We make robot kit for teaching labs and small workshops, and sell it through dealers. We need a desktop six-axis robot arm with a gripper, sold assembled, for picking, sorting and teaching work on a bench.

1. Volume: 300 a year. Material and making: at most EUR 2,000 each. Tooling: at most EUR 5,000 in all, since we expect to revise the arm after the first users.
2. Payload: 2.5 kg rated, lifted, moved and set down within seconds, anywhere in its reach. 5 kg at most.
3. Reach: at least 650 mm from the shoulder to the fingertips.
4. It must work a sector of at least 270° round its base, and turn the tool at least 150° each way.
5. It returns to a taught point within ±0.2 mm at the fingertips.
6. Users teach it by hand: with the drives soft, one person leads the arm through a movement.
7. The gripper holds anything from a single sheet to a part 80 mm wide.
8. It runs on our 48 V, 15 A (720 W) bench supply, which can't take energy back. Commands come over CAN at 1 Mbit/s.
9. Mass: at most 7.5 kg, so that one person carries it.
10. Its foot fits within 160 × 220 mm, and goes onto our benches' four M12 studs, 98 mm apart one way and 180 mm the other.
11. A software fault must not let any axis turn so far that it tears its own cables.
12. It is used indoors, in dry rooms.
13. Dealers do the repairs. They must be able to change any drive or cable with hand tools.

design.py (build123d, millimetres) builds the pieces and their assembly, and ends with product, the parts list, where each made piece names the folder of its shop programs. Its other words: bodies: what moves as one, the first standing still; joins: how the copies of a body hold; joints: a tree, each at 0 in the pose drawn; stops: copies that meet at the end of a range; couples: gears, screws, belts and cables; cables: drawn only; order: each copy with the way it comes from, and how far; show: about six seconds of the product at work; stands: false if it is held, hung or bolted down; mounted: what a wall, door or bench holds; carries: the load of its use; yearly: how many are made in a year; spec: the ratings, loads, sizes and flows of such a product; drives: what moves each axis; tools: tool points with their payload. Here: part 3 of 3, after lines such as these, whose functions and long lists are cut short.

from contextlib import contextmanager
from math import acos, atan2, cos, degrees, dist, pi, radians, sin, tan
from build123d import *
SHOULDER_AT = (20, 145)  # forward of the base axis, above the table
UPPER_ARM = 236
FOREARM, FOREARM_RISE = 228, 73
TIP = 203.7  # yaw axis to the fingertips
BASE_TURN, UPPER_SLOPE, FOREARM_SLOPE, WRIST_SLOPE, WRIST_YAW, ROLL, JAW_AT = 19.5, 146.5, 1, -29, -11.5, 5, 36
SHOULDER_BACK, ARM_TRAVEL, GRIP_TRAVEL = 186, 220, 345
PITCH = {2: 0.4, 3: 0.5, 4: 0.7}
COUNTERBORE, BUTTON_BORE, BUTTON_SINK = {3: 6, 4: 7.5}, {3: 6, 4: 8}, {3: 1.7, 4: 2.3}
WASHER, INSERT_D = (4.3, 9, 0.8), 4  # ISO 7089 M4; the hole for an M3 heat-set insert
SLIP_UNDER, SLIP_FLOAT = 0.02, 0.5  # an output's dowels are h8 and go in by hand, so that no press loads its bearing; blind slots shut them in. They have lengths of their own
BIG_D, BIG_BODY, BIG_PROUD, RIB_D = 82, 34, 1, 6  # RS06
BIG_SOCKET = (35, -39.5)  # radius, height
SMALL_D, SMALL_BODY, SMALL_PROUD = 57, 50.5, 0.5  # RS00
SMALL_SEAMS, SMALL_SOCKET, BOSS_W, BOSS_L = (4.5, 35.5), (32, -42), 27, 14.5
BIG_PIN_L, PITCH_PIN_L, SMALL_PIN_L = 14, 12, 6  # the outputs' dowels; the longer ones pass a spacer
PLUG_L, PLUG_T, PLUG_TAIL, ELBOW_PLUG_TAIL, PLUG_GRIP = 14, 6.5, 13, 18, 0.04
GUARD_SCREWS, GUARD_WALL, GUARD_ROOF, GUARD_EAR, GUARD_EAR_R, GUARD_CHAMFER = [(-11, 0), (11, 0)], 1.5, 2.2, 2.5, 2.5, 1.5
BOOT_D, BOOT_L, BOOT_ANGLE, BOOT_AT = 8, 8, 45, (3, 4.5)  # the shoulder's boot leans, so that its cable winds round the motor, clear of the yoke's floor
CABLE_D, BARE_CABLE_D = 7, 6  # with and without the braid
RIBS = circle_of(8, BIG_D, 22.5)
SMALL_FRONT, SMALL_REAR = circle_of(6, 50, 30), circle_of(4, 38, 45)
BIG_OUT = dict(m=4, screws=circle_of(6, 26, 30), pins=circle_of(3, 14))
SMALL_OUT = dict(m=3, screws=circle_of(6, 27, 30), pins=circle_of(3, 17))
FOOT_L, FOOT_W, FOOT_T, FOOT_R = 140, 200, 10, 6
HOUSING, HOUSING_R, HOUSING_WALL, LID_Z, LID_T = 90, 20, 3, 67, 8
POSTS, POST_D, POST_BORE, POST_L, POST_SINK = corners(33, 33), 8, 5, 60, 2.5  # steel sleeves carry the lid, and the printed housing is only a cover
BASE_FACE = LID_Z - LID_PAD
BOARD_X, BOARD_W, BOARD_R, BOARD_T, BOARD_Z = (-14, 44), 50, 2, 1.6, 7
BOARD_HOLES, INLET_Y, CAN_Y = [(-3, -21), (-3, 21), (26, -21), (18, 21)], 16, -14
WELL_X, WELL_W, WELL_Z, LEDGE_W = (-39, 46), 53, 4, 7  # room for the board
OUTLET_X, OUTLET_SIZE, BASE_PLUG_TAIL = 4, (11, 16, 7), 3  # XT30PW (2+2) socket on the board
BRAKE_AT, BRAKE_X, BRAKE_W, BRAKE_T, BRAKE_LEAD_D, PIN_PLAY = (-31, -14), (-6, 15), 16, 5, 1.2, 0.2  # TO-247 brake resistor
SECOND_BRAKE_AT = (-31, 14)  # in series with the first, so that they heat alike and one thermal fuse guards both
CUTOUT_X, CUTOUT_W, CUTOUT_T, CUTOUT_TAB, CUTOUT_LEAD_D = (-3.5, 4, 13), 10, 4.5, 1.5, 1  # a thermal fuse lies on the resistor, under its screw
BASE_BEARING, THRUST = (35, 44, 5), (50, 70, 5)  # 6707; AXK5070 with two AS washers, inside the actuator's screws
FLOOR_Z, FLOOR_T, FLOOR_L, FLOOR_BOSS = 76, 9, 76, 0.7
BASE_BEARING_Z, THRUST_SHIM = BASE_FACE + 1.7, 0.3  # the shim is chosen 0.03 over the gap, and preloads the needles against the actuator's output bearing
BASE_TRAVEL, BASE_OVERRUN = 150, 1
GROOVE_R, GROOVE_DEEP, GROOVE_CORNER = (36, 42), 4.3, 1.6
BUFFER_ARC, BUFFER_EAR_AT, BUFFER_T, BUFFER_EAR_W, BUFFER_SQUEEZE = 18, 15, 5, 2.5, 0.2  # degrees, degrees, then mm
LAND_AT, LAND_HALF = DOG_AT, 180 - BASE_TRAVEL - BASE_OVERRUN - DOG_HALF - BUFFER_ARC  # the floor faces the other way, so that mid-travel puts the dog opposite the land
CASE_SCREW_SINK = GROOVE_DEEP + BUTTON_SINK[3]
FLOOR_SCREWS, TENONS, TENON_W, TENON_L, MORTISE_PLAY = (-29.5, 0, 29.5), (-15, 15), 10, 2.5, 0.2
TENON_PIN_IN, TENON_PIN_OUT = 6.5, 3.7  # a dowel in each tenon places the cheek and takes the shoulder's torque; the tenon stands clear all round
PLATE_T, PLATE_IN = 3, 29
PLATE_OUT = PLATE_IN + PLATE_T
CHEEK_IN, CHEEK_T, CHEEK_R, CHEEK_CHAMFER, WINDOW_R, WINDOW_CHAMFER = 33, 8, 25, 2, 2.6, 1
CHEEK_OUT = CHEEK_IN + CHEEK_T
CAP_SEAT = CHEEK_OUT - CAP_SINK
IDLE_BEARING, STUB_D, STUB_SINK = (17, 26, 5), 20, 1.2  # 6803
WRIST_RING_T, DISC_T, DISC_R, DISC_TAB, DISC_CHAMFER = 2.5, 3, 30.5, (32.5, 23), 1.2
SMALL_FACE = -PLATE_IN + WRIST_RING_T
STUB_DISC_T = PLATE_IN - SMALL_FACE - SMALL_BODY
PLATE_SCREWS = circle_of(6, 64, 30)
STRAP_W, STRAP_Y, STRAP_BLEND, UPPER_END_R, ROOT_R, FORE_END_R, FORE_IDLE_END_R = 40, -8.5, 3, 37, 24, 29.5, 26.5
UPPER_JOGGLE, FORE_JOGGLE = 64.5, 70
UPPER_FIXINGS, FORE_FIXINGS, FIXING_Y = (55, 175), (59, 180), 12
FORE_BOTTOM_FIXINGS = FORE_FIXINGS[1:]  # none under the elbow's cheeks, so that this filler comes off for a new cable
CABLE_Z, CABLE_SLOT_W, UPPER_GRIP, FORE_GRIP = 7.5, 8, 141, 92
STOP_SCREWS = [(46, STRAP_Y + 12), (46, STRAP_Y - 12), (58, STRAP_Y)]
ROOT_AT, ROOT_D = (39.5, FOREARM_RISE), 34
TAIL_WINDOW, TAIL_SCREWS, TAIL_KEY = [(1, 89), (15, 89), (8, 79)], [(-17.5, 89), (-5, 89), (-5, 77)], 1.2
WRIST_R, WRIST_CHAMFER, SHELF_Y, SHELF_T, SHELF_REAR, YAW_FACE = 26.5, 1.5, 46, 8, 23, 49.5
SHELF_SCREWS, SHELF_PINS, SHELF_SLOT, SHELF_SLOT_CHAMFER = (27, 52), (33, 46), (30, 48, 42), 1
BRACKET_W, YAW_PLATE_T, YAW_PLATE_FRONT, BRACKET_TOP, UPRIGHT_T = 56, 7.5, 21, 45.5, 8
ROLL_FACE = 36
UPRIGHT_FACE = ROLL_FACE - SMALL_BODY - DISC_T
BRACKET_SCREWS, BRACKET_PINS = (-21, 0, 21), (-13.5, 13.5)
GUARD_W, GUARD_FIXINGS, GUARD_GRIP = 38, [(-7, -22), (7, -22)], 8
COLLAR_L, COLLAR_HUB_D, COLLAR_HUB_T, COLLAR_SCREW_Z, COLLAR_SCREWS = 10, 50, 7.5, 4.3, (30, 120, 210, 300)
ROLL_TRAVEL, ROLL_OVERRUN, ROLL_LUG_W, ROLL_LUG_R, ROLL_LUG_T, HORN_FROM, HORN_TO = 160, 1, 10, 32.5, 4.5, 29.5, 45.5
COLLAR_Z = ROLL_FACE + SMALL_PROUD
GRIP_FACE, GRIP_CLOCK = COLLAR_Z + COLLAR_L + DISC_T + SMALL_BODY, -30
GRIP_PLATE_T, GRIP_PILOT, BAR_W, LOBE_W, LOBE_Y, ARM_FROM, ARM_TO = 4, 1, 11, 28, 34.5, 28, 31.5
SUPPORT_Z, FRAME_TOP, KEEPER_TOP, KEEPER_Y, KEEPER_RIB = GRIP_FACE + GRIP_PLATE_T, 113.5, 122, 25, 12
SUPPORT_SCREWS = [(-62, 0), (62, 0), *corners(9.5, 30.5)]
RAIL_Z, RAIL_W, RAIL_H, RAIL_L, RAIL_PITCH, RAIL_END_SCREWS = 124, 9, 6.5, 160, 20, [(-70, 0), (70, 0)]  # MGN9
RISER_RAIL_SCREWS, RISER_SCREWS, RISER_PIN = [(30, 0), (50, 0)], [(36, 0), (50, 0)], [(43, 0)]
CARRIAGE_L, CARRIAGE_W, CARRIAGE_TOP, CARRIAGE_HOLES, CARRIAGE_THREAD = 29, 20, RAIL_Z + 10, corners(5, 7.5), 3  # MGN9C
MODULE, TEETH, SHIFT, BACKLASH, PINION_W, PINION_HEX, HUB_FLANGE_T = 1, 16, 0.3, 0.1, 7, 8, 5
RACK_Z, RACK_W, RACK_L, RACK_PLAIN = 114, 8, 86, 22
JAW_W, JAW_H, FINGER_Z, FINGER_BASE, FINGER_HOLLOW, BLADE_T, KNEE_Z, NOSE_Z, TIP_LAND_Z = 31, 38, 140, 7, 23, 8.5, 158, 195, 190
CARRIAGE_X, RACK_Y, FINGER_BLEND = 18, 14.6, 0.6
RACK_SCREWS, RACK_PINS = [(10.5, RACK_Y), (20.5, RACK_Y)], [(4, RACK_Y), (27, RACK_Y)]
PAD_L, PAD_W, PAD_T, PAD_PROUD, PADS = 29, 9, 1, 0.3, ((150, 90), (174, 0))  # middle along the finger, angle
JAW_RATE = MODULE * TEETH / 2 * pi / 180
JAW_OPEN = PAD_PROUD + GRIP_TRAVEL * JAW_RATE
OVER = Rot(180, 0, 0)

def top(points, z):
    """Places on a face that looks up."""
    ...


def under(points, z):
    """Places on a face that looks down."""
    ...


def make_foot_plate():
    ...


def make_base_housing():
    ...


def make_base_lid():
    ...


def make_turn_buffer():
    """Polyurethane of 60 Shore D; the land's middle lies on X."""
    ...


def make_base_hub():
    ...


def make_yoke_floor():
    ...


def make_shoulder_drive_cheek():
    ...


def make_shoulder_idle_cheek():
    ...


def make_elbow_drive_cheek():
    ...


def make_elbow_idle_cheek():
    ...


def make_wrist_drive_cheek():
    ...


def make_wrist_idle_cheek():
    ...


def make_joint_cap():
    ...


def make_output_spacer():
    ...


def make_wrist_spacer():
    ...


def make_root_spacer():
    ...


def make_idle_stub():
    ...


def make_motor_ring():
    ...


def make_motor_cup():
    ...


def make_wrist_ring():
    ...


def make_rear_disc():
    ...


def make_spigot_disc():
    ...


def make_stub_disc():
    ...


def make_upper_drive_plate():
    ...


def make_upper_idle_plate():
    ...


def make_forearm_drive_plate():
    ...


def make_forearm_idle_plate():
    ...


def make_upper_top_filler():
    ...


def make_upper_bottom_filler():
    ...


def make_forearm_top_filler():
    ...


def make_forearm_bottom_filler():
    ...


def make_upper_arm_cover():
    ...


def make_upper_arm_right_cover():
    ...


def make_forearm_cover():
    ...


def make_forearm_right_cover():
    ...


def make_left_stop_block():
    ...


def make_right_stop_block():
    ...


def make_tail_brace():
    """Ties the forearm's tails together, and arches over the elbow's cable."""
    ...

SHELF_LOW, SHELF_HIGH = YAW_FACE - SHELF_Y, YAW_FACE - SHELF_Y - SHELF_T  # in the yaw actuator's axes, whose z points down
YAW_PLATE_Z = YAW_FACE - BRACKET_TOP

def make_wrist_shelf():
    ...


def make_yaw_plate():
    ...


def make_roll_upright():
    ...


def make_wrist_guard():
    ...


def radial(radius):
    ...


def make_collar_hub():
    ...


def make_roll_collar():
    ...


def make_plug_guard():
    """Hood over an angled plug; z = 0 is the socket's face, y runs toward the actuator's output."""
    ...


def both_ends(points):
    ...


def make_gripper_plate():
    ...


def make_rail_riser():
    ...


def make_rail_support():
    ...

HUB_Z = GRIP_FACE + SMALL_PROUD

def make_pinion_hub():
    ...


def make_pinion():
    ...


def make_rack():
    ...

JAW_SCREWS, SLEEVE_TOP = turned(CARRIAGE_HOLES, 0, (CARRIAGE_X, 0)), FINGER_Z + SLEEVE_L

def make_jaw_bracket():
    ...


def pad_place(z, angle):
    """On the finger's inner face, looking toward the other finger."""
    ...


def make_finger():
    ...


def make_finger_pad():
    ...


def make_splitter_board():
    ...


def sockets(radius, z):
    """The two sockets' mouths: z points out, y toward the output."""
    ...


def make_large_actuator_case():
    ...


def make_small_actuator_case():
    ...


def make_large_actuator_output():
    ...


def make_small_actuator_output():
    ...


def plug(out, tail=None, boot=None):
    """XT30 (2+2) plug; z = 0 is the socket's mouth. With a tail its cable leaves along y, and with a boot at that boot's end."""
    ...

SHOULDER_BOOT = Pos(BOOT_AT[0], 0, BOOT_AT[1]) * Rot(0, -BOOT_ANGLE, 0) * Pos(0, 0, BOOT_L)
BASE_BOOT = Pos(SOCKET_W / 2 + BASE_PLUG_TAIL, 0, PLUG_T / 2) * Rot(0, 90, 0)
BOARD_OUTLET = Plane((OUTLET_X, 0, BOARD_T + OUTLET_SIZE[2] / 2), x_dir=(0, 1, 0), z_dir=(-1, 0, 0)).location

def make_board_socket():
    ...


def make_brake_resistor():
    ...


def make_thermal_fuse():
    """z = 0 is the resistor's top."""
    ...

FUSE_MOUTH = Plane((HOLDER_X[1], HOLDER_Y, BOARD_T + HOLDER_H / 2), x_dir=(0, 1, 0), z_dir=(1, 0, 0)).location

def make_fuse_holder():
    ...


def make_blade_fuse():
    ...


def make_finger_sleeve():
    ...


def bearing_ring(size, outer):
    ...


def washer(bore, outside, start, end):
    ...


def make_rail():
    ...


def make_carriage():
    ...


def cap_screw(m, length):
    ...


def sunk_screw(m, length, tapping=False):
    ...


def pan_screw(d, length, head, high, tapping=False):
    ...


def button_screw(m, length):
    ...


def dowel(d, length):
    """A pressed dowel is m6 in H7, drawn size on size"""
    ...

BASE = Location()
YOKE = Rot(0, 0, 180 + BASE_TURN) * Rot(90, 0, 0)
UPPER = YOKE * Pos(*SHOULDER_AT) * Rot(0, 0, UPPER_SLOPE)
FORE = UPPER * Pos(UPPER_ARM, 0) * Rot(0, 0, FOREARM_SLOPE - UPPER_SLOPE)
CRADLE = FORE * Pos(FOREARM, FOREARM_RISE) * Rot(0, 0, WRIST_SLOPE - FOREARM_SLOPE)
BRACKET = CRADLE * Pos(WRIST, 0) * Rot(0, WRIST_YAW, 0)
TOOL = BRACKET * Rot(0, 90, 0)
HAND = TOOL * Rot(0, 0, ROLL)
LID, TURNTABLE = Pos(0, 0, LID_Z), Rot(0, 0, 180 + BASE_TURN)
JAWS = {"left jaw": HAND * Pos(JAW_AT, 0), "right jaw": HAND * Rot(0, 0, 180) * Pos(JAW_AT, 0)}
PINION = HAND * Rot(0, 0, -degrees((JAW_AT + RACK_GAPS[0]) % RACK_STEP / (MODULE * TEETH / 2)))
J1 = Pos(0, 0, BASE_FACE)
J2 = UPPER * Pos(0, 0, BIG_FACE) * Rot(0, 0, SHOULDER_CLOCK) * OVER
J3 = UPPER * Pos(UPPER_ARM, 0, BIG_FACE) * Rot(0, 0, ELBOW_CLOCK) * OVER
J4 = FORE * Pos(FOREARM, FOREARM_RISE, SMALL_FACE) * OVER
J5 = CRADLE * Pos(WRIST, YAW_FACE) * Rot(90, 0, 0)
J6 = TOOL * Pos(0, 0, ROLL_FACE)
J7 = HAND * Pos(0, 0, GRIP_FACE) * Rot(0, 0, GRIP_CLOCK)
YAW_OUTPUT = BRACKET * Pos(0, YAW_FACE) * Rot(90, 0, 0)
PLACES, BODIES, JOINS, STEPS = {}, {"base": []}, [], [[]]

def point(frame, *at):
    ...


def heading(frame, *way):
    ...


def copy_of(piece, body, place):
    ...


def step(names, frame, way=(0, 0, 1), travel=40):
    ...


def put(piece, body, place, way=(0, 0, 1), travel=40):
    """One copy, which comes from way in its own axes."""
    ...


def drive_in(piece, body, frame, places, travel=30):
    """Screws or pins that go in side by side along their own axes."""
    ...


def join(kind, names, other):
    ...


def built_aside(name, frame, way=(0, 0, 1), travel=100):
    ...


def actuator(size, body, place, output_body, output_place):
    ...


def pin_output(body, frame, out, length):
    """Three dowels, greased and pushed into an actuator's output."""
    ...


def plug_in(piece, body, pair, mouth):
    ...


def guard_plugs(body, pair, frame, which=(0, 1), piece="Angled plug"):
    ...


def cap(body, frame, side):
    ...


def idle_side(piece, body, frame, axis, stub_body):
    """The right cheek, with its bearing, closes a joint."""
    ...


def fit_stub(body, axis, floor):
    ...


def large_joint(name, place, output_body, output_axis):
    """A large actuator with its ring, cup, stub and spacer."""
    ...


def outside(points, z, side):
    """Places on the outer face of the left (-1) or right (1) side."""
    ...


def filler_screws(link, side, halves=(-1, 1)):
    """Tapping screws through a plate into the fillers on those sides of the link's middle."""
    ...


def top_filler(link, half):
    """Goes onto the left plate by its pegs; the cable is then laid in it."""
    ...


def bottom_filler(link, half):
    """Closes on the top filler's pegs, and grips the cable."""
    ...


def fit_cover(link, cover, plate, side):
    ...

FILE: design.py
LINKS = {"Upper": ("upper arm", UPPER, UPPER_JOGGLE, STRAP_Y, {-1: UPPER_FIXINGS[1:], 1: UPPER_FIXINGS[1:]}),
         "Forearm": ("forearm", FORE, FORE_JOGGLE, FOREARM_RISE, {-1: FORE_BOTTOM_FIXINGS, 1: FORE_FIXINGS})}

# base
FOOT = put("Foot plate", "base", BASE)
BRAKES = [put("Brake resistor", "base", Pos(*at, WELL_Z)) for at in (BRAKE_AT, SECOND_BRAKE_AT)]
with built_aside("board", BASE, travel=20):
    BOARD = put("Splitter board", "base", Pos(0, 0, BOARD_Z))
    OUTLET = put("Board socket", "base", Pos(0, 0, BOARD_Z))
    HOLDER = put("Fuse holder", "base", Pos(0, 0, BOARD_Z))
drive_in("Cap screw M3x8", "base", BASE, top(BOARD_HOLES, BOARD_Z + BOARD_T))
CUTOUT = put("Thermal fuse", "base", Pos(*BRAKE_AT, WELL_Z + BRAKE_T))
drive_in("Cap screw M3x10", "base", BASE, top([BRAKE_AT], WELL_Z + BRAKE_T + CUTOUT_TAB))
drive_in("Button screw M3x8", "base", BASE, top([SECOND_BRAKE_AT], WELL_Z + BRAKE_T))  # its low head stays under the first cable
join("solder", [OUTLET, HOLDER, *BRAKES, CUTOUT], BOARD)
BOARD_MOUTH = Pos(0, 0, BOARD_Z) * BOARD_OUTLET
plug_in("Straight plug", "base", [OUTLET], BOARD_MOUTH)
drive_in("Base post", "base", BASE, top(POSTS, FOOT_T - POST_SINK), 10)
put("Base housing", "base", BASE, travel=70)
with built_aside("base drive", BASE, travel=70):
    M1 = actuator("Large", "base", J1, "yoke", TURNTABLE * J1)
    pin_output("yoke", TURNTABLE * J1, BIG_OUT, BIG_PIN_L)
    with built_aside("base hub", BASE, travel=40):
        HUB = put("Base hub", "yoke", TURNTABLE * Pos(0, 0, BASE_FACE + BIG_PROUD))
        RINGS = [copy_of("Base bearing outer ring", "base", Pos(0, 0, BASE_BEARING_Z)), copy_of("Base bearing inner ring", "yoke", Pos(0, 0, BASE_BEARING_Z))]
        step(RINGS, BASE)
        join("press", RINGS[1:], HUB)
    put("Base lid", "base", LID)
    drive_in("Button screw M3x8", "base", LID, top(RIBS, LID_T - CASE_SCREW_SINK))
    for way_up, way in ((BASE, 1), (OVER, -1)):
        put("Turn buffer", "base", LID * Rot(0, 0, LAND_AT) * Pos(0, 0, LID_T - GROOVE_DEEP + BUFFER_T / 2) * way_up, (0, 0, way), 10)
drive_in("Cap screw M4x70", "base", LID, top(POSTS, LID_T - 4.2), 80)
BASE_INLET, BASE_OUTLET = [J1 * mouth for mouth in sockets(*BIG_SOCKET)]
plug_in("Base plug", "base", M1, BASE_INLET)
plug_in("Straight plug", "base", M1, BASE_OUTLET)
plug_in("Blade fuse", "base", [HOLDER], Pos(0, 0, BOARD_Z) * FUSE_MOUTH)
put("Thrust shim", "base", Pos(0, 0, FLOOR_Z - THRUST[2]))
step([copy_of("Thrust bearing cage", "base", Pos(0, 0, FLOOR_Z - THRUST[2])), copy_of("Thrust bearing washer", "yoke", Pos(0, 0, FLOOR_Z - THRUST[2]))], BASE)
with built_aside("yoke floor", BASE, travel=40):
    FLOOR = put("Yoke floor", "yoke", TURNTABLE * Pos(0, 0, FLOOR_Z))
    for end in (-1, 1):
        join("press", drive_in("Dowel 4x10", "yoke", YOKE, outside([(x, FLOOR_Z + FLOOR_T / 2) for x in TENONS], CHEEK_IN + TENON_L - TENON_PIN_IN, end)), FLOOR)
drive_in("Cap screw M4x20", "yoke", TURNTABLE, top(BIG_OUT["screws"], FLOOR_Z + FLOOR_T - 4.2))

# shoulder and upper arm
SHOULDER = YOKE * Pos(*SHOULDER_AT)
FLOOR_BOLTS = [(x, FLOOR_Z + FLOOR_T / 2) for x in FLOOR_SCREWS]
CHEEKS = {"shoulder": [put("Shoulder drive cheek", "yoke", YOKE * Pos(0, 0, -CHEEK_IN), (0, 0, -1))]}
drive_in("Cap screw M4x12", "yoke", YOKE, outside(FLOOR_BOLTS, CHEEK_OUT - 4.2, -1))


def upper_side(side, plate, stop):
    name = put(plate, "upper arm", UPPER, (0, 0, side))
    put(stop, "upper arm", UPPER * Pos(0, 0, side * PLATE_OUT), (0, 0, side))
    drive_in("Sunk screw M3x10", "upper arm", UPPER, (top if side < 0 else under)(STOP_SCREWS, side * PLATE_IN))
    return name


def motor_screws(side, x):
    drive_in("Sunk screw M3x8", "upper arm", UPPER * Pos(x, 0), outside(PLATE_SCREWS, PLATE_OUT, side))


SHOULDER_PLUGS = [J2 * mouth for mouth in sockets(*BIG_SOCKET)]
ELBOW_PLUGS = [J3 * mouth for mouth in sockets(*BIG_SOCKET)]
with built_aside("upper arm", UPPER, travel=120):
    PLATE = upper_side(-1, "Upper drive plate", "Left stop block")
    with built_aside("shoulder drive", UPPER, travel=70):
        M2 = large_joint("shoulder", J2, "yoke", SHOULDER)
    motor_screws(-1, 0)
    with built_aside("elbow drive", UPPER, travel=70):
        M3 = large_joint("elbow", J3, "forearm", FORE)
    motor_screws(-1, UPPER_ARM)
    top_filler("Upper", -1)
    plug_in("Straight plug", "upper arm", M2, SHOULDER_PLUGS[1])
    bottom_filler("Upper", 1)
    fit_cover("Upper", "Upper arm cover", PLATE, -1)
    with built_aside("upper right side", UPPER, travel=40):
        PLATE = upper_side(1, "Upper idle plate", "Right stop block")
    motor_screws(1, 0)
    motor_screws(1, UPPER_ARM)
    filler_screws("Upper", 1)
    fit_cover("Upper", "Upper arm right cover", PLATE, 1)
drive_in("Button screw M4x20", "yoke", SHOULDER, outside(BIG_OUT["screws"], CAP_SEAT - BUTTON_SINK[4], -1))
CHEEKS["shoulder"].append(idle_side("Shoulder idle cheek", "yoke", YOKE, SHOULDER, "upper arm"))
drive_in("Cap screw M4x12", "yoke", YOKE, outside(FLOOR_BOLTS, CHEEK_OUT - 4.2, 1))
plug_in("Shoulder plug", "upper arm", M2, SHOULDER_PLUGS[0])
for mouth in ELBOW_PLUGS:
    plug_in("Elbow plug", "upper arm", M3, mouth)

# elbow and forearm
ROOT, WRIST_END = FORE * Pos(*ROOT_AT), FORE * Pos(FOREARM, FOREARM_RISE)
CHEEKS["elbow"] = [put("Elbow drive cheek", "forearm", FORE * Pos(0, 0, -CHEEK_IN), (0, 0, -1))]
drive_in("Button screw M4x20", "forearm", FORE, outside(BIG_OUT["screws"], CAP_SEAT - BUTTON_SINK[4], -1))
with built_aside("forearm", FORE, travel=120):
    PLATE = put("Forearm drive plate", "forearm", FORE, (0, 0, -1))
    with built_aside("forearm root", FORE, travel=70):
        SPACER_COPY = put("Root spacer", "forearm", ROOT)
        for end in (-1, 1):
            join("press", drive_in("Dowel 4x16", "forearm", ROOT, outside(BIG_OUT["pins"], PLATE_IN - 8, end)), SPACER_COPY)
    with built_aside("pitch drive", FORE, travel=70):
        PITCH_OUTPUT = CRADLE * Pos(0, 0, SMALL_FACE) * OVER
        M4 = actuator("Small", "forearm", J4, "wrist", PITCH_OUTPUT)
        guard_plugs("forearm", M4, J4, (0,))
        put("Wrist ring", "forearm", J4)
        pin_output("wrist", PITCH_OUTPUT, SMALL_OUT, PITCH_PIN_L)
        put("Wrist spacer", "wrist", PITCH_OUTPUT * Pos(0, 0, SMALL_PROUD))
    drive_in("Sunk screw M3x10", "forearm", WRIST_END, outside(SMALL_FRONT, PLATE_OUT, -1))
    top_filler("Forearm", 1)
    plug_in("Straight plug", "forearm", M4, J4 * sockets(*SMALL_SOCKET)[1])
    bottom_filler("Forearm", -1)
    fit_cover("Forearm", "Forearm cover", PLATE, -1)
    put("Tail brace", "forearm", FORE, travel=70)
    drive_in("Tapping screw KA3x12", "forearm", FORE, outside(TAIL_SCREWS, PLATE_OUT, -1))
    with built_aside("pitch stub", FORE, travel=20):
        put("Stub disc", "forearm", WRIST_END * Pos(0, 0, PLATE_IN - STUB_DISC_T))
        fit_stub("forearm", WRIST_END, PLATE_IN - STUB_DISC_T)
    PLATE = put("Forearm idle plate", "forearm", FORE)
    drive_in("Sunk screw M3x12", "forearm", WRIST_END, outside(SMALL_REAR, PLATE_OUT, 1))
    drive_in("Tapping screw KA3x12", "forearm", FORE, outside(TAIL_SCREWS, PLATE_OUT, 1))
    filler_screws("Forearm", 1)
    fit_cover("Forearm", "Forearm right cover", PLATE, 1)
drive_in("Button screw M4x14", "forearm", ROOT, outside(BIG_OUT["screws"], CAP_SEAT - BUTTON_SINK[4], -1))
CHEEKS["elbow"].append(idle_side("Elbow idle cheek", "forearm", FORE, FORE, "upper arm"))
drive_in("Cap screw M4x12", "forearm", ROOT, outside(BIG_OUT["screws"], CAP_SEAT - 4.2, 1))

# wrist
SHELF_BOLTS = [(x, SHELF_Y + SHELF_T / 2) for x in SHELF_SCREWS]
BRACKET_Y = BRACKET_TOP - YAW_PLATE_T / 2
CHEEKS["wrist"] = [put("Wrist drive cheek", "wrist", CRADLE * Pos(0, 0, -CHEEK_IN), (0, 0, -1))]
drive_in("Button screw M3x16", "wrist", CRADLE, outside(SMALL_OUT["screws"], CAP_SEAT - BUTTON_SINK[3], -1))


def rear_disc(piece, body, frame):
    put(piece, body, frame * Pos(0, 0, -SMALL_BODY) * OVER)


with built_aside("wrist", CRADLE, travel=120):
    SHELF = put("Wrist shelf", "wrist", J5)
    for end in (-1, 1):
        join("press", drive_in("Dowel 3x8", "wrist", CRADLE, outside([(x, SHELF_Y + SHELF_T / 2) for x in SHELF_PINS], CHEEK_IN - 4, end)), SHELF)
    M5 = actuator("Small", "wrist", J5, "roll bracket", YAW_OUTPUT)
    drive_in("Sunk screw M3x8", "wrist", J5, top(SMALL_FRONT, SHELF_LOW))
    rear_disc("Rear disc", "wrist", J5)
    drive_in("Sunk screw M3x8", "wrist", J5, under(SMALL_REAR, -SMALL_BODY - DISC_T))
    guard_plugs("wrist", M5, J5)
    pin_output("roll bracket", YAW_OUTPUT, SMALL_OUT, SMALL_PIN_L)
    YAW_PLATE = put("Yaw plate", "roll bracket", YAW_OUTPUT)
    drive_in("Cap screw M3x12", "roll bracket", YAW_OUTPUT, top(SMALL_OUT["screws"], YAW_PLATE_Z + YAW_PLATE_T - 3.3))
    join("press", drive_in("Dowel 3x8", "roll bracket", TOOL, under([(x, BRACKET_Y) for x in BRACKET_PINS], UPRIGHT_FACE + 4)), YAW_PLATE)
    with built_aside("roll drive", TOOL, (0, 0, -1)):
        ROLL_OUTPUT = HAND * Pos(0, 0, ROLL_FACE)
        M6 = actuator("Small", "roll bracket", J6, "hand", ROLL_OUTPUT)
        guard_plugs("roll bracket", M6, J6)
        rear_disc("Spigot disc", "roll bracket", J6)
        put("Roll upright", "roll bracket", TOOL * Pos(0, 0, UPRIGHT_FACE), (0, 0, -1))
        drive_in("Sunk screw M3x16", "roll bracket", TOOL, under(SMALL_REAR, UPRIGHT_FACE - UPRIGHT_T))
        put("Wrist guard", "roll bracket", BRACKET, (-1, 0, 0))
        drive_in("Cap screw M3x14", "roll bracket", TOOL, under(GUARD_FIXINGS, UPRIGHT_FACE - UPRIGHT_T - GUARD_GRIP))
        pin_output("hand", ROLL_OUTPUT, SMALL_OUT, SMALL_PIN_L)
        put("Collar hub", "hand", HAND * Pos(0, 0, COLLAR_Z))
        drive_in("Cap screw M3x10", "hand", HAND, top(SMALL_OUT["screws"], COLLAR_Z + COLLAR_HUB_T - 3.3))
    drive_in("Button screw M4x16", "roll bracket", TOOL, under([(x, BRACKET_Y) for x in BRACKET_SCREWS], UPRIGHT_FACE - UPRIGHT_T))
drive_in("Cap screw M3x10", "wrist", CRADLE, outside(SHELF_BOLTS, CHEEK_OUT - 3.5, -1))
CHEEKS["wrist"].append(idle_side("Wrist idle cheek", "wrist", CRADLE, CRADLE, "forearm"))
drive_in("Cap screw M3x10", "wrist", CRADLE, outside(SHELF_BOLTS, CHEEK_OUT - 3.5, 1))

# gripper
with built_aside("gripper", HAND, travel=30):
    GRIP_OUTPUT = PINION * Pos(0, 0, GRIP_FACE)
    M7 = actuator("Small", "hand", J7, "pinion", GRIP_OUTPUT)
    guard_plugs("hand", M7, J7, (1,), "End plug")
    put("Gripper plate", "hand", HAND * Pos(0, 0, GRIP_FACE))
    drive_in("Sunk screw M3x8", "hand", J7, top(SMALL_FRONT, GRIP_PLATE_T))
    pin_output("pinion", GRIP_OUTPUT, SMALL_OUT, SMALL_PIN_L)
    put("Pinion hub", "pinion", PINION * Pos(0, 0, HUB_Z))
    drive_in("Cap screw M3x10", "pinion", PINION, top(SMALL_OUT["screws"], HUB_Z + HUB_FLANGE_T))
    put("Pinion", "pinion", PINION * Pos(0, 0, FRAME_TOP))
    put("Washer M4", "pinion", PINION * Pos(0, 0, FRAME_TOP + PINION_W))
    put("Button screw M4x8", "pinion", PINION * Pos(0, 0, FRAME_TOP + PINION_W + WASHER[2]))
    SUPPORT = put("Rail support", "hand", HAND)
    for name, frame in (("left riser", HAND), ("right riser", HAND * Rot(0, 0, 180))):
        with built_aside(name, frame, travel=30):
            riser_copy = put("Rail riser", "hand", frame)
            join("press", drive_in("Dowel 3x8", "hand", frame, under(RISER_PIN, SUPPORT_Z + 4)), riser_copy)
        drive_in("Sunk screw M3x12", "hand", frame, under(RISER_SCREWS, GRIP_FACE - GRIP_PILOT), 15)
    drive_in("Tapping screw KA3x12", "hand", HAND, under(SUPPORT_SCREWS, GRIP_FACE - GRIP_PILOT), 70)
    rear_disc("Spigot disc", "hand", J7)
    put("Roll collar", "hand", HAND * Pos(0, 0, COLLAR_Z), (0, 0, -1))
    drive_in("Sunk screw M3x10", "hand", J7, under(SMALL_REAR, COLLAR_Z + COLLAR_HUB_T - GRIP_FACE))
    join("press", drive_in("Insert M3x5", "hand", HAND, top(RAIL_END_SCREWS, RAIL_Z)), SUPPORT)  # melted in
    for jaw, frame in JAWS.items():
        put("Rack", jaw, frame)
    step([copy_of("Rail", "hand", HAND * Pos(0, 0, RAIL_Z)), *[copy_of("Carriage", jaw, frame * Pos(CARRIAGE_X, 0, RAIL_Z)) for jaw, frame in JAWS.items()]], HAND)
    drive_in("Cap screw M3x8", "hand", HAND, top(both_ends(RISER_RAIL_SCREWS[:1]), RAIL_Z + RAIL_H - 3.5))
    drive_in("Cap screw M3x8", "hand", HAND, top(both_ends(RISER_RAIL_SCREWS[1:]) + RAIL_END_SCREWS, RAIL_Z + RAIL_H - 3.5))
    STEPS[-1][-1]["aside"] = {f"Carriage-{k}": [round(JAW_AT * v, 2) for v in heading(frame, -1, 0, 0)] for k, frame in enumerate(JAWS.values(), 1)}  # slid to the rail's middle meanwhile
    for jaw, frame in JAWS.items():
        with built_aside(jaw + " bracket", frame, travel=40):
            bracket_copy = put("Jaw bracket", jaw, frame)
            join("press", drive_in("Dowel 3x8", jaw, frame, under(RACK_PINS, RACK_Z + RACK_W + 4)), bracket_copy)
        drive_in("Cap screw M3x10", jaw, frame, under(RACK_SCREWS, RACK_Z + 3.3), 15)
        with built_aside(jaw + " finger", frame, travel=40):
            finger_copy = put("Finger", jaw, frame)
            join("press", drive_in("Finger sleeve", jaw, frame, top(JAW_SCREWS, FINGER_Z), 70), finger_copy)  # melted in
        drive_in("Cap screw M3x12", jaw, frame, top(JAW_SCREWS, SLEEVE_TOP), 70)
        for spot in PADS:
            join("glue", [put("Finger pad", jaw, frame * pad_place(*spot), travel=10)], finger_copy)
for place in radial(SMALL_D / 2):
    put("Sunk screw M3x8", "hand", HAND * Pos(0, 0, COLLAR_Z) * place, travel=12)
for body, frame, joint in (("yoke", SHOULDER, "shoulder"), ("forearm", FORE, "elbow"), ("forearm", ROOT, "elbow"), ("wrist", CRADLE, "wrist")):
    for side, cheek_copy in zip((-1, 1), CHEEKS[joint]):
        join("glue", [cap(body, frame, side)], cheek_copy)  # three dots of transfer tape on the ledge


def copies(piece, shape):
    return [place * shape for place in PLACES[piece]]


if __name__ == "__main__":
    assembly = Compound(children=[
        *copies("Foot plate", make_foot_plate()),  # Foot plate
        *copies("Base housing", make_base_housing()),  # Base housing
        *copies("Base lid", make_base_lid()),  # Base lid
        *copies("Turn buffer", make_turn_buffer()),  # Turn buffer
        *copies("Splitter board", make_splitter_board()),  # Splitter board
        *copies("Base hub", make_base_hub()),  # Base hub
        *copies("Yoke floor", make_yoke_floor()),  # Yoke floor
        *copies("Shoulder drive cheek", make_shoulder_drive_cheek()),  # Shoulder drive cheek
        *copies("Shoulder idle cheek", make_shoulder_idle_cheek()),  # Shoulder idle cheek
        *copies("Motor ring", make_motor_ring()),  # Motor ring
        *copies("Motor cup", make_motor_cup()),  # Motor cup
        *copies("Output spacer", make_output_spacer()),  # Output spacer
        *copies("Idle stub", make_idle_stub()),  # Idle stub
        *copies("Joint cap", make_joint_cap()),  # Joint cap
        *copies("Upper drive plate", make_upper_drive_plate()),  # Upper drive plate
        *copies("Upper idle plate", make_upper_idle_plate()),  # Upper idle plate
        *copies("Left stop block", make_left_stop_block()),  # Left stop block
        *copies("Right stop block", make_right_stop_block()),  # Right stop block
        *copies("Upper top filler", make_upper_top_filler()),  # Upper top filler
        *copies("Upper bottom filler", make_upper_bottom_filler()),  # Upper bottom filler
        *copies("Upper arm cover", make_upper_arm_cover()),  # Upper arm cover
        *copies("Upper arm right cover", make_upper_arm_right_cover()),  # Upper arm right cover
        *copies("Elbow drive cheek", make_elbow_drive_cheek()),  # Elbow drive cheek
        *copies("Elbow idle cheek", make_elbow_idle_cheek()),  # Elbow idle cheek
        *copies("Root spacer", make_root_spacer()),  # Root spacer
        *copies("Forearm drive plate", make_forearm_drive_plate()),  # Forearm drive plate
        *copies("Forearm idle plate", make_forearm_idle_plate()),  # Forearm idle plate
        *copies("Forearm top filler", make_forearm_top_filler()),  # Forearm top filler
        *copies("Forearm bottom filler", make_forearm_bottom_filler()),  # Forearm bottom filler
        *copies("Forearm cover", make_forearm_cover()),  # Forearm cover
        *copies("Forearm right cover", make_forearm_right_cover()),  # Forearm right cover
        *copies("Tail brace", make_tail_brace()),  # Tail brace
        *copies("Wrist ring", make_wrist_ring()),  # Wrist ring
        *copies("Stub disc", make_stub_disc()),  # Stub disc
        *copies("Wrist spacer", make_wrist_spacer()),  # Wrist spacer
        *copies("Wrist drive cheek", make_wrist_drive_cheek()),  # Wrist drive cheek
        *copies("Wrist idle cheek", make_wrist_idle_cheek()),  # Wrist idle cheek
        *copies("Wrist shelf", make_wrist_shelf()),  # Wrist shelf
        *copies("Rear disc", make_rear_disc()),  # Rear disc
        *copies("Spigot disc", make_spigot_disc()),  # Spigot disc

        *copies("Plug guard", make_plug_guard()),  # Plug guard
        *copies("Yaw plate", make_yaw_plate()),  # Yaw plate
        *copies("Roll upright", make_roll_upright()),  # Roll upright
        *copies("Wrist guard", make_wrist_guard()),  # Wrist guard
        *copies("Collar hub", make_collar_hub()),  # Collar hub
        *copies("Roll collar", make_roll_collar()),  # Roll collar
        *copies("Gripper plate", make_gripper_plate()),  # Gripper plate
        *copies("Rail support", make_rail_support()),  # Rail support
        *copies("Rail riser", make_rail_riser()),  # Rail riser
        *copies("Pinion hub", make_pinion_hub()),  # Pinion hub
        *copies("Pinion", make_pinion()),  # Pinion
        *copies("Rack", make_rack()),  # Rack
        *copies("Jaw bracket", make_jaw_bracket()),  # Jaw bracket
        *copies("Finger", make_finger()),  # Finger
        *copies("Finger pad", make_finger_pad()),  # Finger pad
        *copies("Large actuator case", make_large_actuator_case()),  # Large actuator case
        *copies("Large actuator output", make_large_actuator_output()),  # Large actuator output
        *copies("Small actuator case", make_small_actuator_case()),  # Small actuator case
        *copies("Small actuator output", make_small_actuator_output()),  # Small actuator output
        *copies("Straight plug", plug(PLUG_L)),  # Straight plug
        *copies("Angled plug", plug(PLUG_T, PLUG_TAIL)),  # Angled plug
        *copies("End plug", plug(PLUG_T, PLUG_TAIL)),  # End plug
        *copies("Base plug", plug(PLUG_T, boot=(BASE_BOOT, BARE_CABLE_D - 0.2, BASE_PLUG_TAIL))),  # Base plug
        *copies("Elbow plug", plug(PLUG_L + 2, ELBOW_PLUG_TAIL)),  # Elbow plug
        *copies("Shoulder plug", plug(PLUG_T, boot=(SHOULDER_BOOT, BOOT_D, BOOT_L))),  # Shoulder plug
        *copies("Board socket", make_board_socket()),  # Board socket
        *copies("Brake resistor", make_brake_resistor()),  # Brake resistor
        *copies("Thermal fuse", make_thermal_fuse()),  # Thermal fuse
        *copies("Fuse holder", make_fuse_holder()),  # Fuse holder
        *copies("Blade fuse", make_blade_fuse()),  # Blade fuse
        *copies("Base post", washer(POST_BORE, POST_D, 0, POST_L)),  # Base post
        *copies("Base bearing outer ring", bearing_ring(BASE_BEARING, True)),  # Base bearing outer ring
        *copies("Base bearing inner ring", bearing_ring(BASE_BEARING, False)),  # Base bearing inner ring
        *copies("Thrust shim", washer(*THRUST[:2], -THRUST_SHIM, 0)),  # Thrust shim
        *copies("Thrust bearing cage", washer(*THRUST[:2], 0, THRUST[2] - 1)),  # Thrust bearing cage
        *copies("Thrust bearing washer", washer(*THRUST[:2], THRUST[2] - 1, THRUST[2])),  # Thrust bearing washer
        *copies("Idle bearing outer ring", bearing_ring(IDLE_BEARING, True)),  # Idle bearing outer ring
        *copies("Idle bearing inner ring", bearing_ring(IDLE_BEARING, False)),  # Idle bearing inner ring
        *copies("Rail", make_rail()),  # Rail
        *copies("Carriage", make_carriage()),  # Carriage
        *copies("Cap screw M2x6", cap_screw(2, 6)),  # Cap screw M2x6
        *copies("Cap screw M3x8", cap_screw(3, 8)),  # Cap screw M3x8
        *copies("Cap screw M3x10", cap_screw(3, 10)),  # Cap screw M3x10
        *copies("Cap screw M3x12", cap_screw(3, 12)),  # Cap screw M3x12
        *copies("Cap screw M3x14", cap_screw(3, 14)),  # Cap screw M3x14
        *copies("Cap screw M3x25", cap_screw(3, 25)),  # Cap screw M3x25
        *copies("Cap screw M4x12", cap_screw(4, 12)),  # Cap screw M4x12
        *copies("Cap screw M4x20", cap_screw(4, 20)),  # Cap screw M4x20
        *copies("Cap screw M4x70", cap_screw(4, 70)),  # Cap screw M4x70
        *copies("Sunk screw M3x8", sunk_screw(3, 8)),  # Sunk screw M3x8
        *copies("Sunk screw M3x10", sunk_screw(3, 10)),  # Sunk screw M3x10
        *copies("Sunk screw M3x12", sunk_screw(3, 12)),  # Sunk screw M3x12
        *copies("Sunk screw M3x16", sunk_screw(3, 16)),  # Sunk screw M3x16
        *copies("Sunk screw M4x12", sunk_screw(4, 12)),  # Sunk screw M4x12
        *copies("Button screw M3x8", button_screw(3, 8)),  # Button screw M3x8
        *copies("Button screw M3x16", button_screw(3, 16)),  # Button screw M3x16
        *copies("Button screw M4x8", button_screw(4, 8)),  # Button screw M4x8
        *copies("Button screw M4x14", button_screw(4, 14)),  # Button screw M4x14
        *copies("Button screw M4x16", button_screw(4, 16)),  # Button screw M4x16
        *copies("Button screw M4x20", button_screw(4, 20)),  # Button screw M4x20
        *copies("Tapping screw KA3x12", sunk_screw(3, 12, True)),  # Tapping screw KA3x12
        *copies("Tapping screw KA3x20", sunk_screw(3, 20, True)),  # Tapping screw KA3x20
        *copies("Tapping screw 2.9x25", pan_screw(2.9, 25, 5.5, 2.4, True)),  # Tapping screw 2.9x25
        *copies("Washer M4", washer(*WASHER[:2], 0, WASHER[2])),  # Washer M4
        *copies("Finger sleeve", make_finger_sleeve()),  # Finger sleeve
        *copies("Insert M3x5", washer(3, INSERT_D, -5, 0)),  # Insert M3x5
        *copies("Dowel 3x6", dowel(3 - SLIP_UNDER, SMALL_PIN_L)),  # Dowel 3x6
        *copies("Dowel 3x8", dowel(3, 8)),  # Dowel 3x8
        *copies("Dowel 3x12", dowel(3 - SLIP_UNDER, PITCH_PIN_L)),  # Dowel 3x12
        *copies("Dowel 4x10", dowel(4, 10)),  # Dowel 4x10
        *copies("Dowel 4x14", dowel(4 - SLIP_UNDER, BIG_PIN_L)),  # Dowel 4x14
        *copies("Dowel 4x16", dowel(4, 16)),  # Dowel 4x16
    ])


# ================================================================ product
def made(names, material, finish):
    return {name: {"folder": name.lower().replace(" ", "_"), "material": material, "finish": finish} for name in names}


def threads(places, m, depth):
    return [{"male": False, "d": m, "pitch": PITCH[m], "from": point(place, 0, 0, 0), "to": point(place, 0, 0, -depth)} for place in places]


def tapping_screw(length):
    return {"bought": f"countersunk tapping screw KA3x{length}", "material": "steel", "finish": "zinc steel",
            "threads": [{"male": True, "d": 3, "pitch": -1.2, "from": [0, 0, -1.3], "to": [0, 0, -length]}]}


def cable(finish, *stops, d=CABLE_D):
    """Stops are (body, frame, point) or, where the cable's direction is set, (body, frame, point, direction)."""
    points = [Vector(point(stop[1], *stop[2])) for stop in stops]
    unit = lambda k: (points[k + 1] - points[k]).normalized()
    ways = [heading(stop[1], *stop[3]) if len(stop) > 3 else heading(BASE, *(unit(k - 1) + unit(k))) for k, stop in enumerate(stops)]
    return {"d": d, "finish": finish, "through": [[stop[0], list(at), way] for stop, at, way in zip(stops, points, ways)]}


def via(body, frame, *points):
    return [(body, frame, at) for at in points]


def along_link(body, frame, y, *stations):
    return [(body, frame, (x, y, CABLE_Z), (1, 0, 0)) for x in stations]


def enters_boot(body, boot):
    return body, boot, (0, 0, 0), (0, 0, -1)


def leaves(body, mouth, way=1):
    return body, mouth, (0, 0, PLUG_L), (0, 0, way)


def leaves_guard(body, mouth, way=1):
    return body, mouth, (0, PLUG_TAIL, PLUG_T / 2), (0, way, 0)


def leaves_tail(body, mouth, way=1):
    return body, mouth, (0, ELBOW_PLUG_TAIL, PLUG_L + 2 - CABLE_D / 2), (0, way, 0)


def hinge(name, on, moves, frame, axis, low, high, now, **more):
    return {"name": name, "type": "hinge", "on": on, "moves": moves, "at": point(frame, 0, 0, 0), "axis": heading(frame, *axis), "range": [round(low - now, 2), round(high - now, 2)], **more}


ALUMINIUM, SILVER, BLACK, LIME, BRAID, RED_BRAID = "aluminium 6061-T6", "aluminium", "#1e1e20 plastic", "#d6e83c plastic", "black rubber", "#3c1c1c rubber"
RS06, RS00 = "RobStride RS06 actuator 48 V, 9:1 planetary, with driver and encoders", "RobStride RS00 actuator 48 V, 10:1 planetary, with driver and encoders"
STANDARD = {"Cap screw": "ISO4762", "Sunk screw": "ISO10642", "Button screw": "ISO7380", "Dowel": "ISO2338", "Washer": "ISO7089", "Insert": "INSERT", "Tapping screw": "TAPPING"}
MOUTHS = {name: [frame * mouth for mouth in sockets(*SMALL_SOCKET)] for name, frame in (("pitch", J4), ("yaw", J5), ("roll", J6), ("grip", J7))}
ELBOW_STRAIGHT, WRIST_STRAIGHT = UPPER_SLOPE - FOREARM_SLOPE, {"wrist pitch": FOREARM_SLOPE - WRIST_SLOPE, "wrist yaw": -WRIST_YAW, "roll": -ROLL}
PAYLOAD, MOST_PAYLOAD, GRIP_LIMIT = 2.5, 5, 1200  # kg, kg, N mm
JAW_FORCE = GRIP_LIMIT / (MODULE * TEETH)
GRIP_NOW = (JAW_AT - PAD_PROUD) / JAW_RATE
JAW_RANGE = [round(PAD_PROUD - JAW_AT, 2), round(JAW_OPEN - JAW_AT, 2)]

product = {
    "name": "ReBot B601-RS six-axis bench arm with parallel gripper",
    "yearly": 300,
    "pieces": {
        **made(["Base hub", "Yoke floor", "Shoulder drive cheek", "Shoulder idle cheek", "Motor ring", "Motor cup", "Output spacer", "Idle stub", "Joint cap", "Left stop block",
                "Right stop block", "Elbow drive cheek", "Elbow idle cheek", "Root spacer", "Wrist ring", "Wrist spacer", "Wrist drive cheek", "Wrist idle cheek", "Wrist shelf",
                "Yaw plate", "Roll upright", "Collar hub", "Roll collar", "Gripper plate", "Rail riser", "Jaw bracket"], ALUMINIUM, SILVER),
        **made(["Foot plate", "Base lid", "Rear disc", "Spigot disc", "Stub disc"], ALUMINIUM, "#343436 anodised"),
        **made(["Upper drive plate", "Upper idle plate", "Forearm drive plate", "Forearm idle plate"], "aluminium 5052-H32", SILVER),
        **made(["Pinion hub", "Rack"], "aluminium 7075-T6", SILVER),
        **made(["Pinion"], "steel C45", "blackened steel"),
        **made(["Base housing", "Upper top filler", "Upper bottom filler", "Forearm top filler", "Forearm bottom filler", "Tail brace", "Plug guard", "Finger"], "ABS", BLACK),
        **made(["Upper arm cover", "Upper arm right cover"], "ABS", BLACK),
        **made(["Wrist guard", "Rail support", "Forearm cover", "Forearm right cover"], "ABS", LIME),
        **made(["Finger pad"], "rubber NBR", "dark grey rubber"),
        **made(["Turn buffer"], "TPU", "black rubber"),
        **made(["Splitter board"], "FR4", "green"),
        **{name: {"bought": f"{STANDARD[kind]} {size}", "finish": "brass" if kind == "Insert" else "stainless steel"} for name in PLACES for kind, size in [name.rsplit(" ", 1) if " " in name else ("", "")] if kind in STANDARD},
        # The large outputs drive by friction: their screws are tightened to 3.4 N m, with the faces dry
        **{f"{kind} M4x20": {"bought": f"{STANDARD[kind]} M4x20 10.9", "material": "steel", "finish": "zinc steel"} for kind in ("Button screw", "Cap screw")},
        **{f"Dowel {d}x{length}": {"bought": f"dowel pin ISO 2338, {d} h8 x {length}", "material": "stainless steel", "finish": "stainless steel"}
           for d, length in ((4, BIG_PIN_L), (3, PITCH_PIN_L), (3, SMALL_PIN_L))},
        "Tapping screw KA3x12": tapping_screw(12),
        "Tapping screw KA3x20": tapping_screw(20),
        "Large actuator case": {"bought": RS06, "material": "aluminium", "finish": "black paint", "grams": 561, "threads": threads(top(RIBS, 0) + under(RIBS, -BIG_BODY), 3, 9)},
        "Large actuator output": {"bought": RS06, "material": "steel", "finish": "steel", "grams": 60, "threads": threads(top(BIG_OUT["screws"], BIG_PROUD), 4, 9)},
        "Small actuator case": {"bought": RS00, "material": "aluminium", "finish": "black paint", "grams": 275,
                                "threads": threads(top(SMALL_FRONT, 0) + under(SMALL_REAR, -SMALL_BODY), 3, 6) + threads([mouth * Pos(*at) for mouth in sockets(*SMALL_SOCKET) for at in GUARD_SCREWS], 2, 5)},
        "Small actuator output": {"bought": RS00, "material": "steel", "finish": "steel", "grams": 35, "threads": threads(top(SMALL_OUT["screws"], SMALL_PROUD), 3, 9)},
        **{name: {"bought": f"XT30 (2+2) plug 15 A, {kind}", "material": "PA6", "finish": "black plastic", "grams": 3}
           for name, kind in (("Straight plug", "straight"), ("Angled plug", "angled"), ("Base plug", "side exit"), ("Elbow plug", "angled, with long boot"),
                              ("Shoulder plug", "with 45 degree boot"), ("End plug", "angled, with 120 ohm across its CAN pins"))},
        "Board socket": {"bought": "XT30PW (2+2) socket 15 A, for boards", "material": "brass", "finish": "black plastic", "grams": 3},
        "Brake resistor": {"bought": "thick-film resistor 5.6 ohm, TO-247, 150 W on its sink", "material": "copper", "finish": "black plastic", "grams": 4},
        "Thermal fuse": {"bought": "thermal fuse 102 C, 10 A, 60 V DC, insulated, with screw tab", "material": "copper", "finish": "white plastic", "grams": 2},
        "Fuse holder": {"bought": "MINI blade fuse holder 20 A, right-angle, for boards", "material": "brass", "finish": "black plastic", "grams": 2},
        "Blade fuse": {"bought": "MINI blade fuse 15 A, 58 V DC", "material": "zinc", "finish": "blue plastic", "grams": 1},
        "Finger sleeve": {"bought": "headed compression limiter M3, knurled, heat-set, 3.4x5x3.5", "material": "brass", "finish": "brass"},
        "Base post": {"bought": "spacer sleeve 8x5x60", "material": "steel", "finish": "zinc steel"},
        **{f"Base bearing {ring} ring": {"bought": "ball bearing 6707 35x44x5", "material": "steel", "finish": "steel", "grams": grams} for ring, grams in (("outer", 9), ("inner", 6))},
        # the cage and its lower washer are one piece
        **{f"Thrust bearing {part}": {"bought": "needle thrust bearing AXK5070 with AS washers", "material": "steel", "finish": "steel", "grams": grams} for part, grams in (("cage", 36), ("washer", 14))},
        "Thrust shim": {"bought": "shim ring 50x70, 0.1 to 0.5 thick to suit", "material": "steel", "finish": "steel", "grams": 4},
        **{f"Idle bearing {ring} ring": {"bought": "BEARING 6803"} for ring in ("outer", "inner")},
        "Rail": {"bought": "linear guide MGN9C", "material": "steel", "finish": "steel", "grams": 60},
        "Carriage": {"bought": "linear guide MGN9C", "material": "steel", "finish": "blackened steel", "grams": 16, "threads": threads(top(CARRIAGE_HOLES, CARRIAGE_TOP - RAIL_Z), 3, CARRIAGE_THREAD)},
    },
    "bodies": BODIES,
    "joins": JOINS,
    # The ranges are the controller's. A dog and two buffers stop the base just beyond its own, a lug and a horn do so for the roll, and two blocks stop the shoulder at its ends; "after" unfolds what would otherwise be in a joint's way.
    "joints": [
        hinge("base turn", "base", "yoke", J1, (0, 0, 1), -BASE_TRAVEL, BASE_TRAVEL, BASE_TURN),
        hinge("shoulder", "yoke", "upper arm", UPPER, (0, 0, 1), SHOULDER_BACK - ARM_TRAVEL, SHOULDER_BACK, UPPER_SLOPE, after={"elbow": ELBOW_STRAIGHT, **WRIST_STRAIGHT}),
        hinge("elbow", "upper arm", "forearm", FORE, (0, 0, 1), -180, ARM_TRAVEL - 180, FOREARM_SLOPE - UPPER_SLOPE, after=WRIST_STRAIGHT),
        hinge("wrist pitch", "forearm", "wrist", CRADLE, (0, 0, 1), -90, 90, WRIST_SLOPE - FOREARM_SLOPE, after={"elbow": ELBOW_STRAIGHT - 90}),
        hinge("wrist yaw", "wrist", "roll bracket", YAW_OUTPUT, (0, 0, -1), -90, 90, WRIST_YAW),
        hinge("roll", "roll bracket", "hand", J6, (0, 0, 1), -ROLL_TRAVEL, ROLL_TRAVEL, ROLL),
        hinge("grip", "hand", "pinion", J7, (0, 0, -1), 0, GRIP_TRAVEL, GRIP_NOW),
        *[{"name": jaw, "type": "slide", "on": "hand", "moves": jaw, "at": point(frame, CARRIAGE_X, 0, RAIL_Z + RAIL_H), "axis": heading(frame, 1, 0, 0), "range": JAW_RANGE} for jaw, frame in JAWS.items()],
    ],
    "stops": [{"joint": "shoulder", "at": slope - UPPER_SLOPE, "between": ["Left stop block-1", "Shoulder drive cheek-1"]} for slope in (SHOULDER_BACK - ARM_TRAVEL, SHOULDER_BACK)],
    "couples": [{"follows": jaw, "drive": "grip", "ratio": JAW_RATE, "between": [f"Rack-{k}", "Pinion-1"]} for k, jaw in enumerate(JAWS, 1)],
    # The actuators' own ratings. Duty: the rated payload is lifted and set down within seconds, inside 70% of the reach; at full stretch it takes all of the shoulder's peak.
    # Held for long, the arm stays within 11 N m at the shoulder and elbow, and a level tool carries 1 kg; the 5 kg wait for fingers that hook under them, and then hang from a tool that points down, close in. Each driver derates on its winding's temperature.
    # The gripper's driver stores GRIP_LIMIT; it is set before the racks are fitted, since the motor's full torque would break the fingers.
    # At the fingertips that limit takes all of the short carriages' static rating; the rated payload is held with less than half of it.
    "drives": [
        *[{"joint": joint, "by": pair, "rated": 11, "peak": 36, "speed": 170, "brake": False} for joint, pair in (("base turn", M1), ("shoulder", M2), ("elbow", M3))],
        *[{"joint": joint, "by": pair, "rated": 5, "peak": 14, "speed": 170, "brake": False} for joint, pair in (("wrist pitch", M4), ("wrist yaw", M5), ("roll", M6))],
        {"joint": "grip", "by": M7, "rated": 5, "peak": 14, "limit": GRIP_LIMIT / 1000, "speed": 360, "brake": False},
    ],
    "tools": [{"on": "Rail-1", "at": point(HAND, 0, 0, TIP), "payload_kg": PAYLOAD}],
    # Supply: 48 V, 15 A from the bench unit to the board's XT30 inlet, and on from actuator to actuator. The supply limits its own current, and the controller shares it among the drives.
    # Fuse: a 15 A blade fuse, pulled from the rear opening, holds the supply's full current; on a stronger source it opens from 20 A, and within 5 s at the plugs' peak of 30 A.
    # Braking: the board's chopper switches the two 5.6 ohm resistors on the foot, in series, in at 54.8 V and out at 53.5 V: above a supply trimmed up by 10%, and under the drivers' 60 V. It works with the supply off too.
    # A thermal fuse on the first resistor, in series with both, opens at 102 C if the chopper stays on. The board's lamp is lit only while both fuses and both resistors are whole and the chopper is off.
    # Stop: the controller first brings the arm to rest and folds it. A latching DC switch in the supply lead, on the bench, cuts all drives; the actuators have no brakes,
    # so an arm that isn't folded then falls, and nobody works under it
    # Signal: CAN at 1 Mbit/s from the USB adapter to the board's pluggable terminal. The bus ends in 120 ohm on the board and in the gripper's plug.
    # Each actuator holds its own driver, two encoders and their 3.3 V rail, and passes both pairs from one socket to the other.
    # Each cable has two cores of 1.5 mm2 and a twisted pair, ends in XT30 (2+2) plugs (15 A, 30 A peak), and bends on three diameters or more. All but the first are braided; that one has a silicone jacket, since it passes over a brake resistor.
    # Cables in order: board to J1 (RS06), J1 to J2 (RS06), J2 to J3 (RS06), J3 to J4 (RS00), J4 to J5, J5 to J6, J6 to the gripper (RS00 each).
    # The third and fourth are gripped between their links' fillers.
    # The sixth has slack for the whole yaw. It bows out to the left and stays behind the gripper's plate, so that the rolling hand and the seventh pass inside it
    "cables": [
        cable(BRAID, leaves("base", BOARD_MOUTH), *via("base", BASE, (-22.5, 4.5, 13.3), (-29, 15.5, 14.4), (-27, 28.5, 14.7), (-18, 37, 14.9), (-2.5, 38.5, 15.1), (11, 34, 15.5), (23.5, 30.5, 20.5), (34.5, 22, 25)),
              enters_boot("base", BASE_INLET * BASE_BOOT), d=BARE_CABLE_D),
        cable(BRAID, leaves("base", BASE_OUTLET), *via("base", YOKE, (80, 28, 19), (115, 32, 11), (147, 38, 0), (172, 48, -10)),
              *via("yoke", YOKE, (187, 66, -18), (185, 88, -20), (167, 103, -15), (139, 111, -5), (108, 115, 6), (80, 120, 14)), enters_boot("upper arm", SHOULDER_PLUGS[0] * SHOULDER_BOOT)),
        cable(RED_BRAID, leaves("upper arm", SHOULDER_PLUGS[1]), *along_link("upper arm", UPPER, STRAP_Y, 86, UPPER_GRIP + 2),
              *via("upper arm", UPPER, (160, -4, 3), (171, 6.5, -8), (179.5, 18, -20.5), (193, 30, -26), (207.5, 39, -19)), leaves_tail("upper arm", ELBOW_PLUGS[0], -1)),
        cable(RED_BRAID, leaves_tail("upper arm", ELBOW_PLUGS[1]), *via("upper arm", FORE, (-3, 47, -23.5), (-23.5, 52.5, -30)),
              *via("forearm", FORE, (-39, 61, -18.5), (-38.5, 68, 1.5), (-23.5, 67.5, 15.5), (-4, 61.5, 16), (13.5, 54, 7.5), (34, 49.5, 5.5), (53.5, 55.5, 7.5), (70.5, 66.5, 8)),
              *along_link("forearm", FORE, FOREARM_RISE, FORE_GRIP - 2, 149), leaves("forearm", MOUTHS["pitch"][1], -1)),
        cable(RED_BRAID, leaves_guard("forearm", MOUTHS["pitch"][0]), *via("forearm", CRADLE, (33, 10.5, -16), (33, -7, -27), (25, -26, -28)),
              *via("wrist", CRADLE, (17, -37.5, -16), (14, -37.5, 1), (19.5, -27, 16), (32.5, -12, 20), (42, 5, 14.5), (42.5, 24.5, 9), (40.5, 43.5, 4.5), (46.5, 60.5, 0.5)),
              leaves_guard("wrist", MOUTHS["yaw"][1], -1)),
        cable(RED_BRAID, leaves_guard("wrist", MOUTHS["yaw"][0]), *via("wrist", CRADLE, (126.5, 64, 0.5), (138.5, 53.5, 0.5), (166, 47.5, -5.5)),
              *via("roll bracket", BRACKET, (87, 39.5, -37), (86, 16, -62.5), (74, -4, -65.5), (53.5, -14.5, -54.5), (36, -11, -41.5), (22, -3.5, -36)), leaves_guard("roll bracket", MOUTHS["roll"][0], -1)),
        cable(RED_BRAID, leaves_guard("roll bracket", MOUTHS["roll"][1]), *via("roll bracket", TOOL, (-41.5, 0, 27), (-51.5, -0.5, 46.5), (-61, 0, 68), (-71, 3, 90.5)),
              *via("hand", HAND, (-75.5, 17.5, 115), (-68, 27, 127.5), (-54, 33.5, 132.5), (-39.5, 35.5, 128.5), (-28.5, 32.5, 117), (-26, 24, 97)), leaves_guard("hand", MOUTHS["grip"][1], -1)),
    ],
    "order": STEPS[0],
    "show": [
        {"move": {"base turn": -55, "shoulder": -45, "elbow": 25, "wrist pitch": -35, "wrist yaw": 11.5, "grip": 85}, "seconds": 1.4},
        {"move": {"shoulder": -62, "elbow": 25, "wrist pitch": -22}, "seconds": 0.7},
        {"move": {"grip": -170}, "seconds": 1.1},
        {"move": {"base turn": 10, "shoulder": -20, "elbow": 45, "wrist pitch": 20, "wrist yaw": 55, "roll": 90}, "seconds": 1.3},
        {"move": {"base turn": 60, "shoulder": -62, "elbow": 25, "wrist pitch": -22, "wrist yaw": 11.5, "roll": -5}, "seconds": 1.3},
        {"move": {"grip": 0}, "seconds": 0.8},
        {"move": {"base turn": 0, "shoulder": 0, "elbow": 0, "wrist pitch": 0, "wrist yaw": 0, "roll": 0}, "seconds": 1.2},
    ],
    "stands": False,
    "mounted": [FOOT],  # four bench bolts in its slots
    "carries": [{"on": ["Finger-1", "Finger-2"], "newtons": round(MOST_PAYLOAD * 9.81)}],
    "spec": {
        "grams": 6500, "volts": 48, "watts": 720,
        "work": [{"drive": "grip", "by": "motor", "out": "left jaw", "travel": round(GRIP_TRAVEL * JAW_RATE), "newtons": JAW_FORCE, "rated": GRIP_LIMIT}],
        "loads": [{"on": f"Finger-{k}", "newtons": JAW_FORCE, "way": heading(frame, 1, 0, 0), "at": point(frame, 0, 0, NOSE_Z)} for k, frame in enumerate(JAWS.values(), 1)],
    },
}
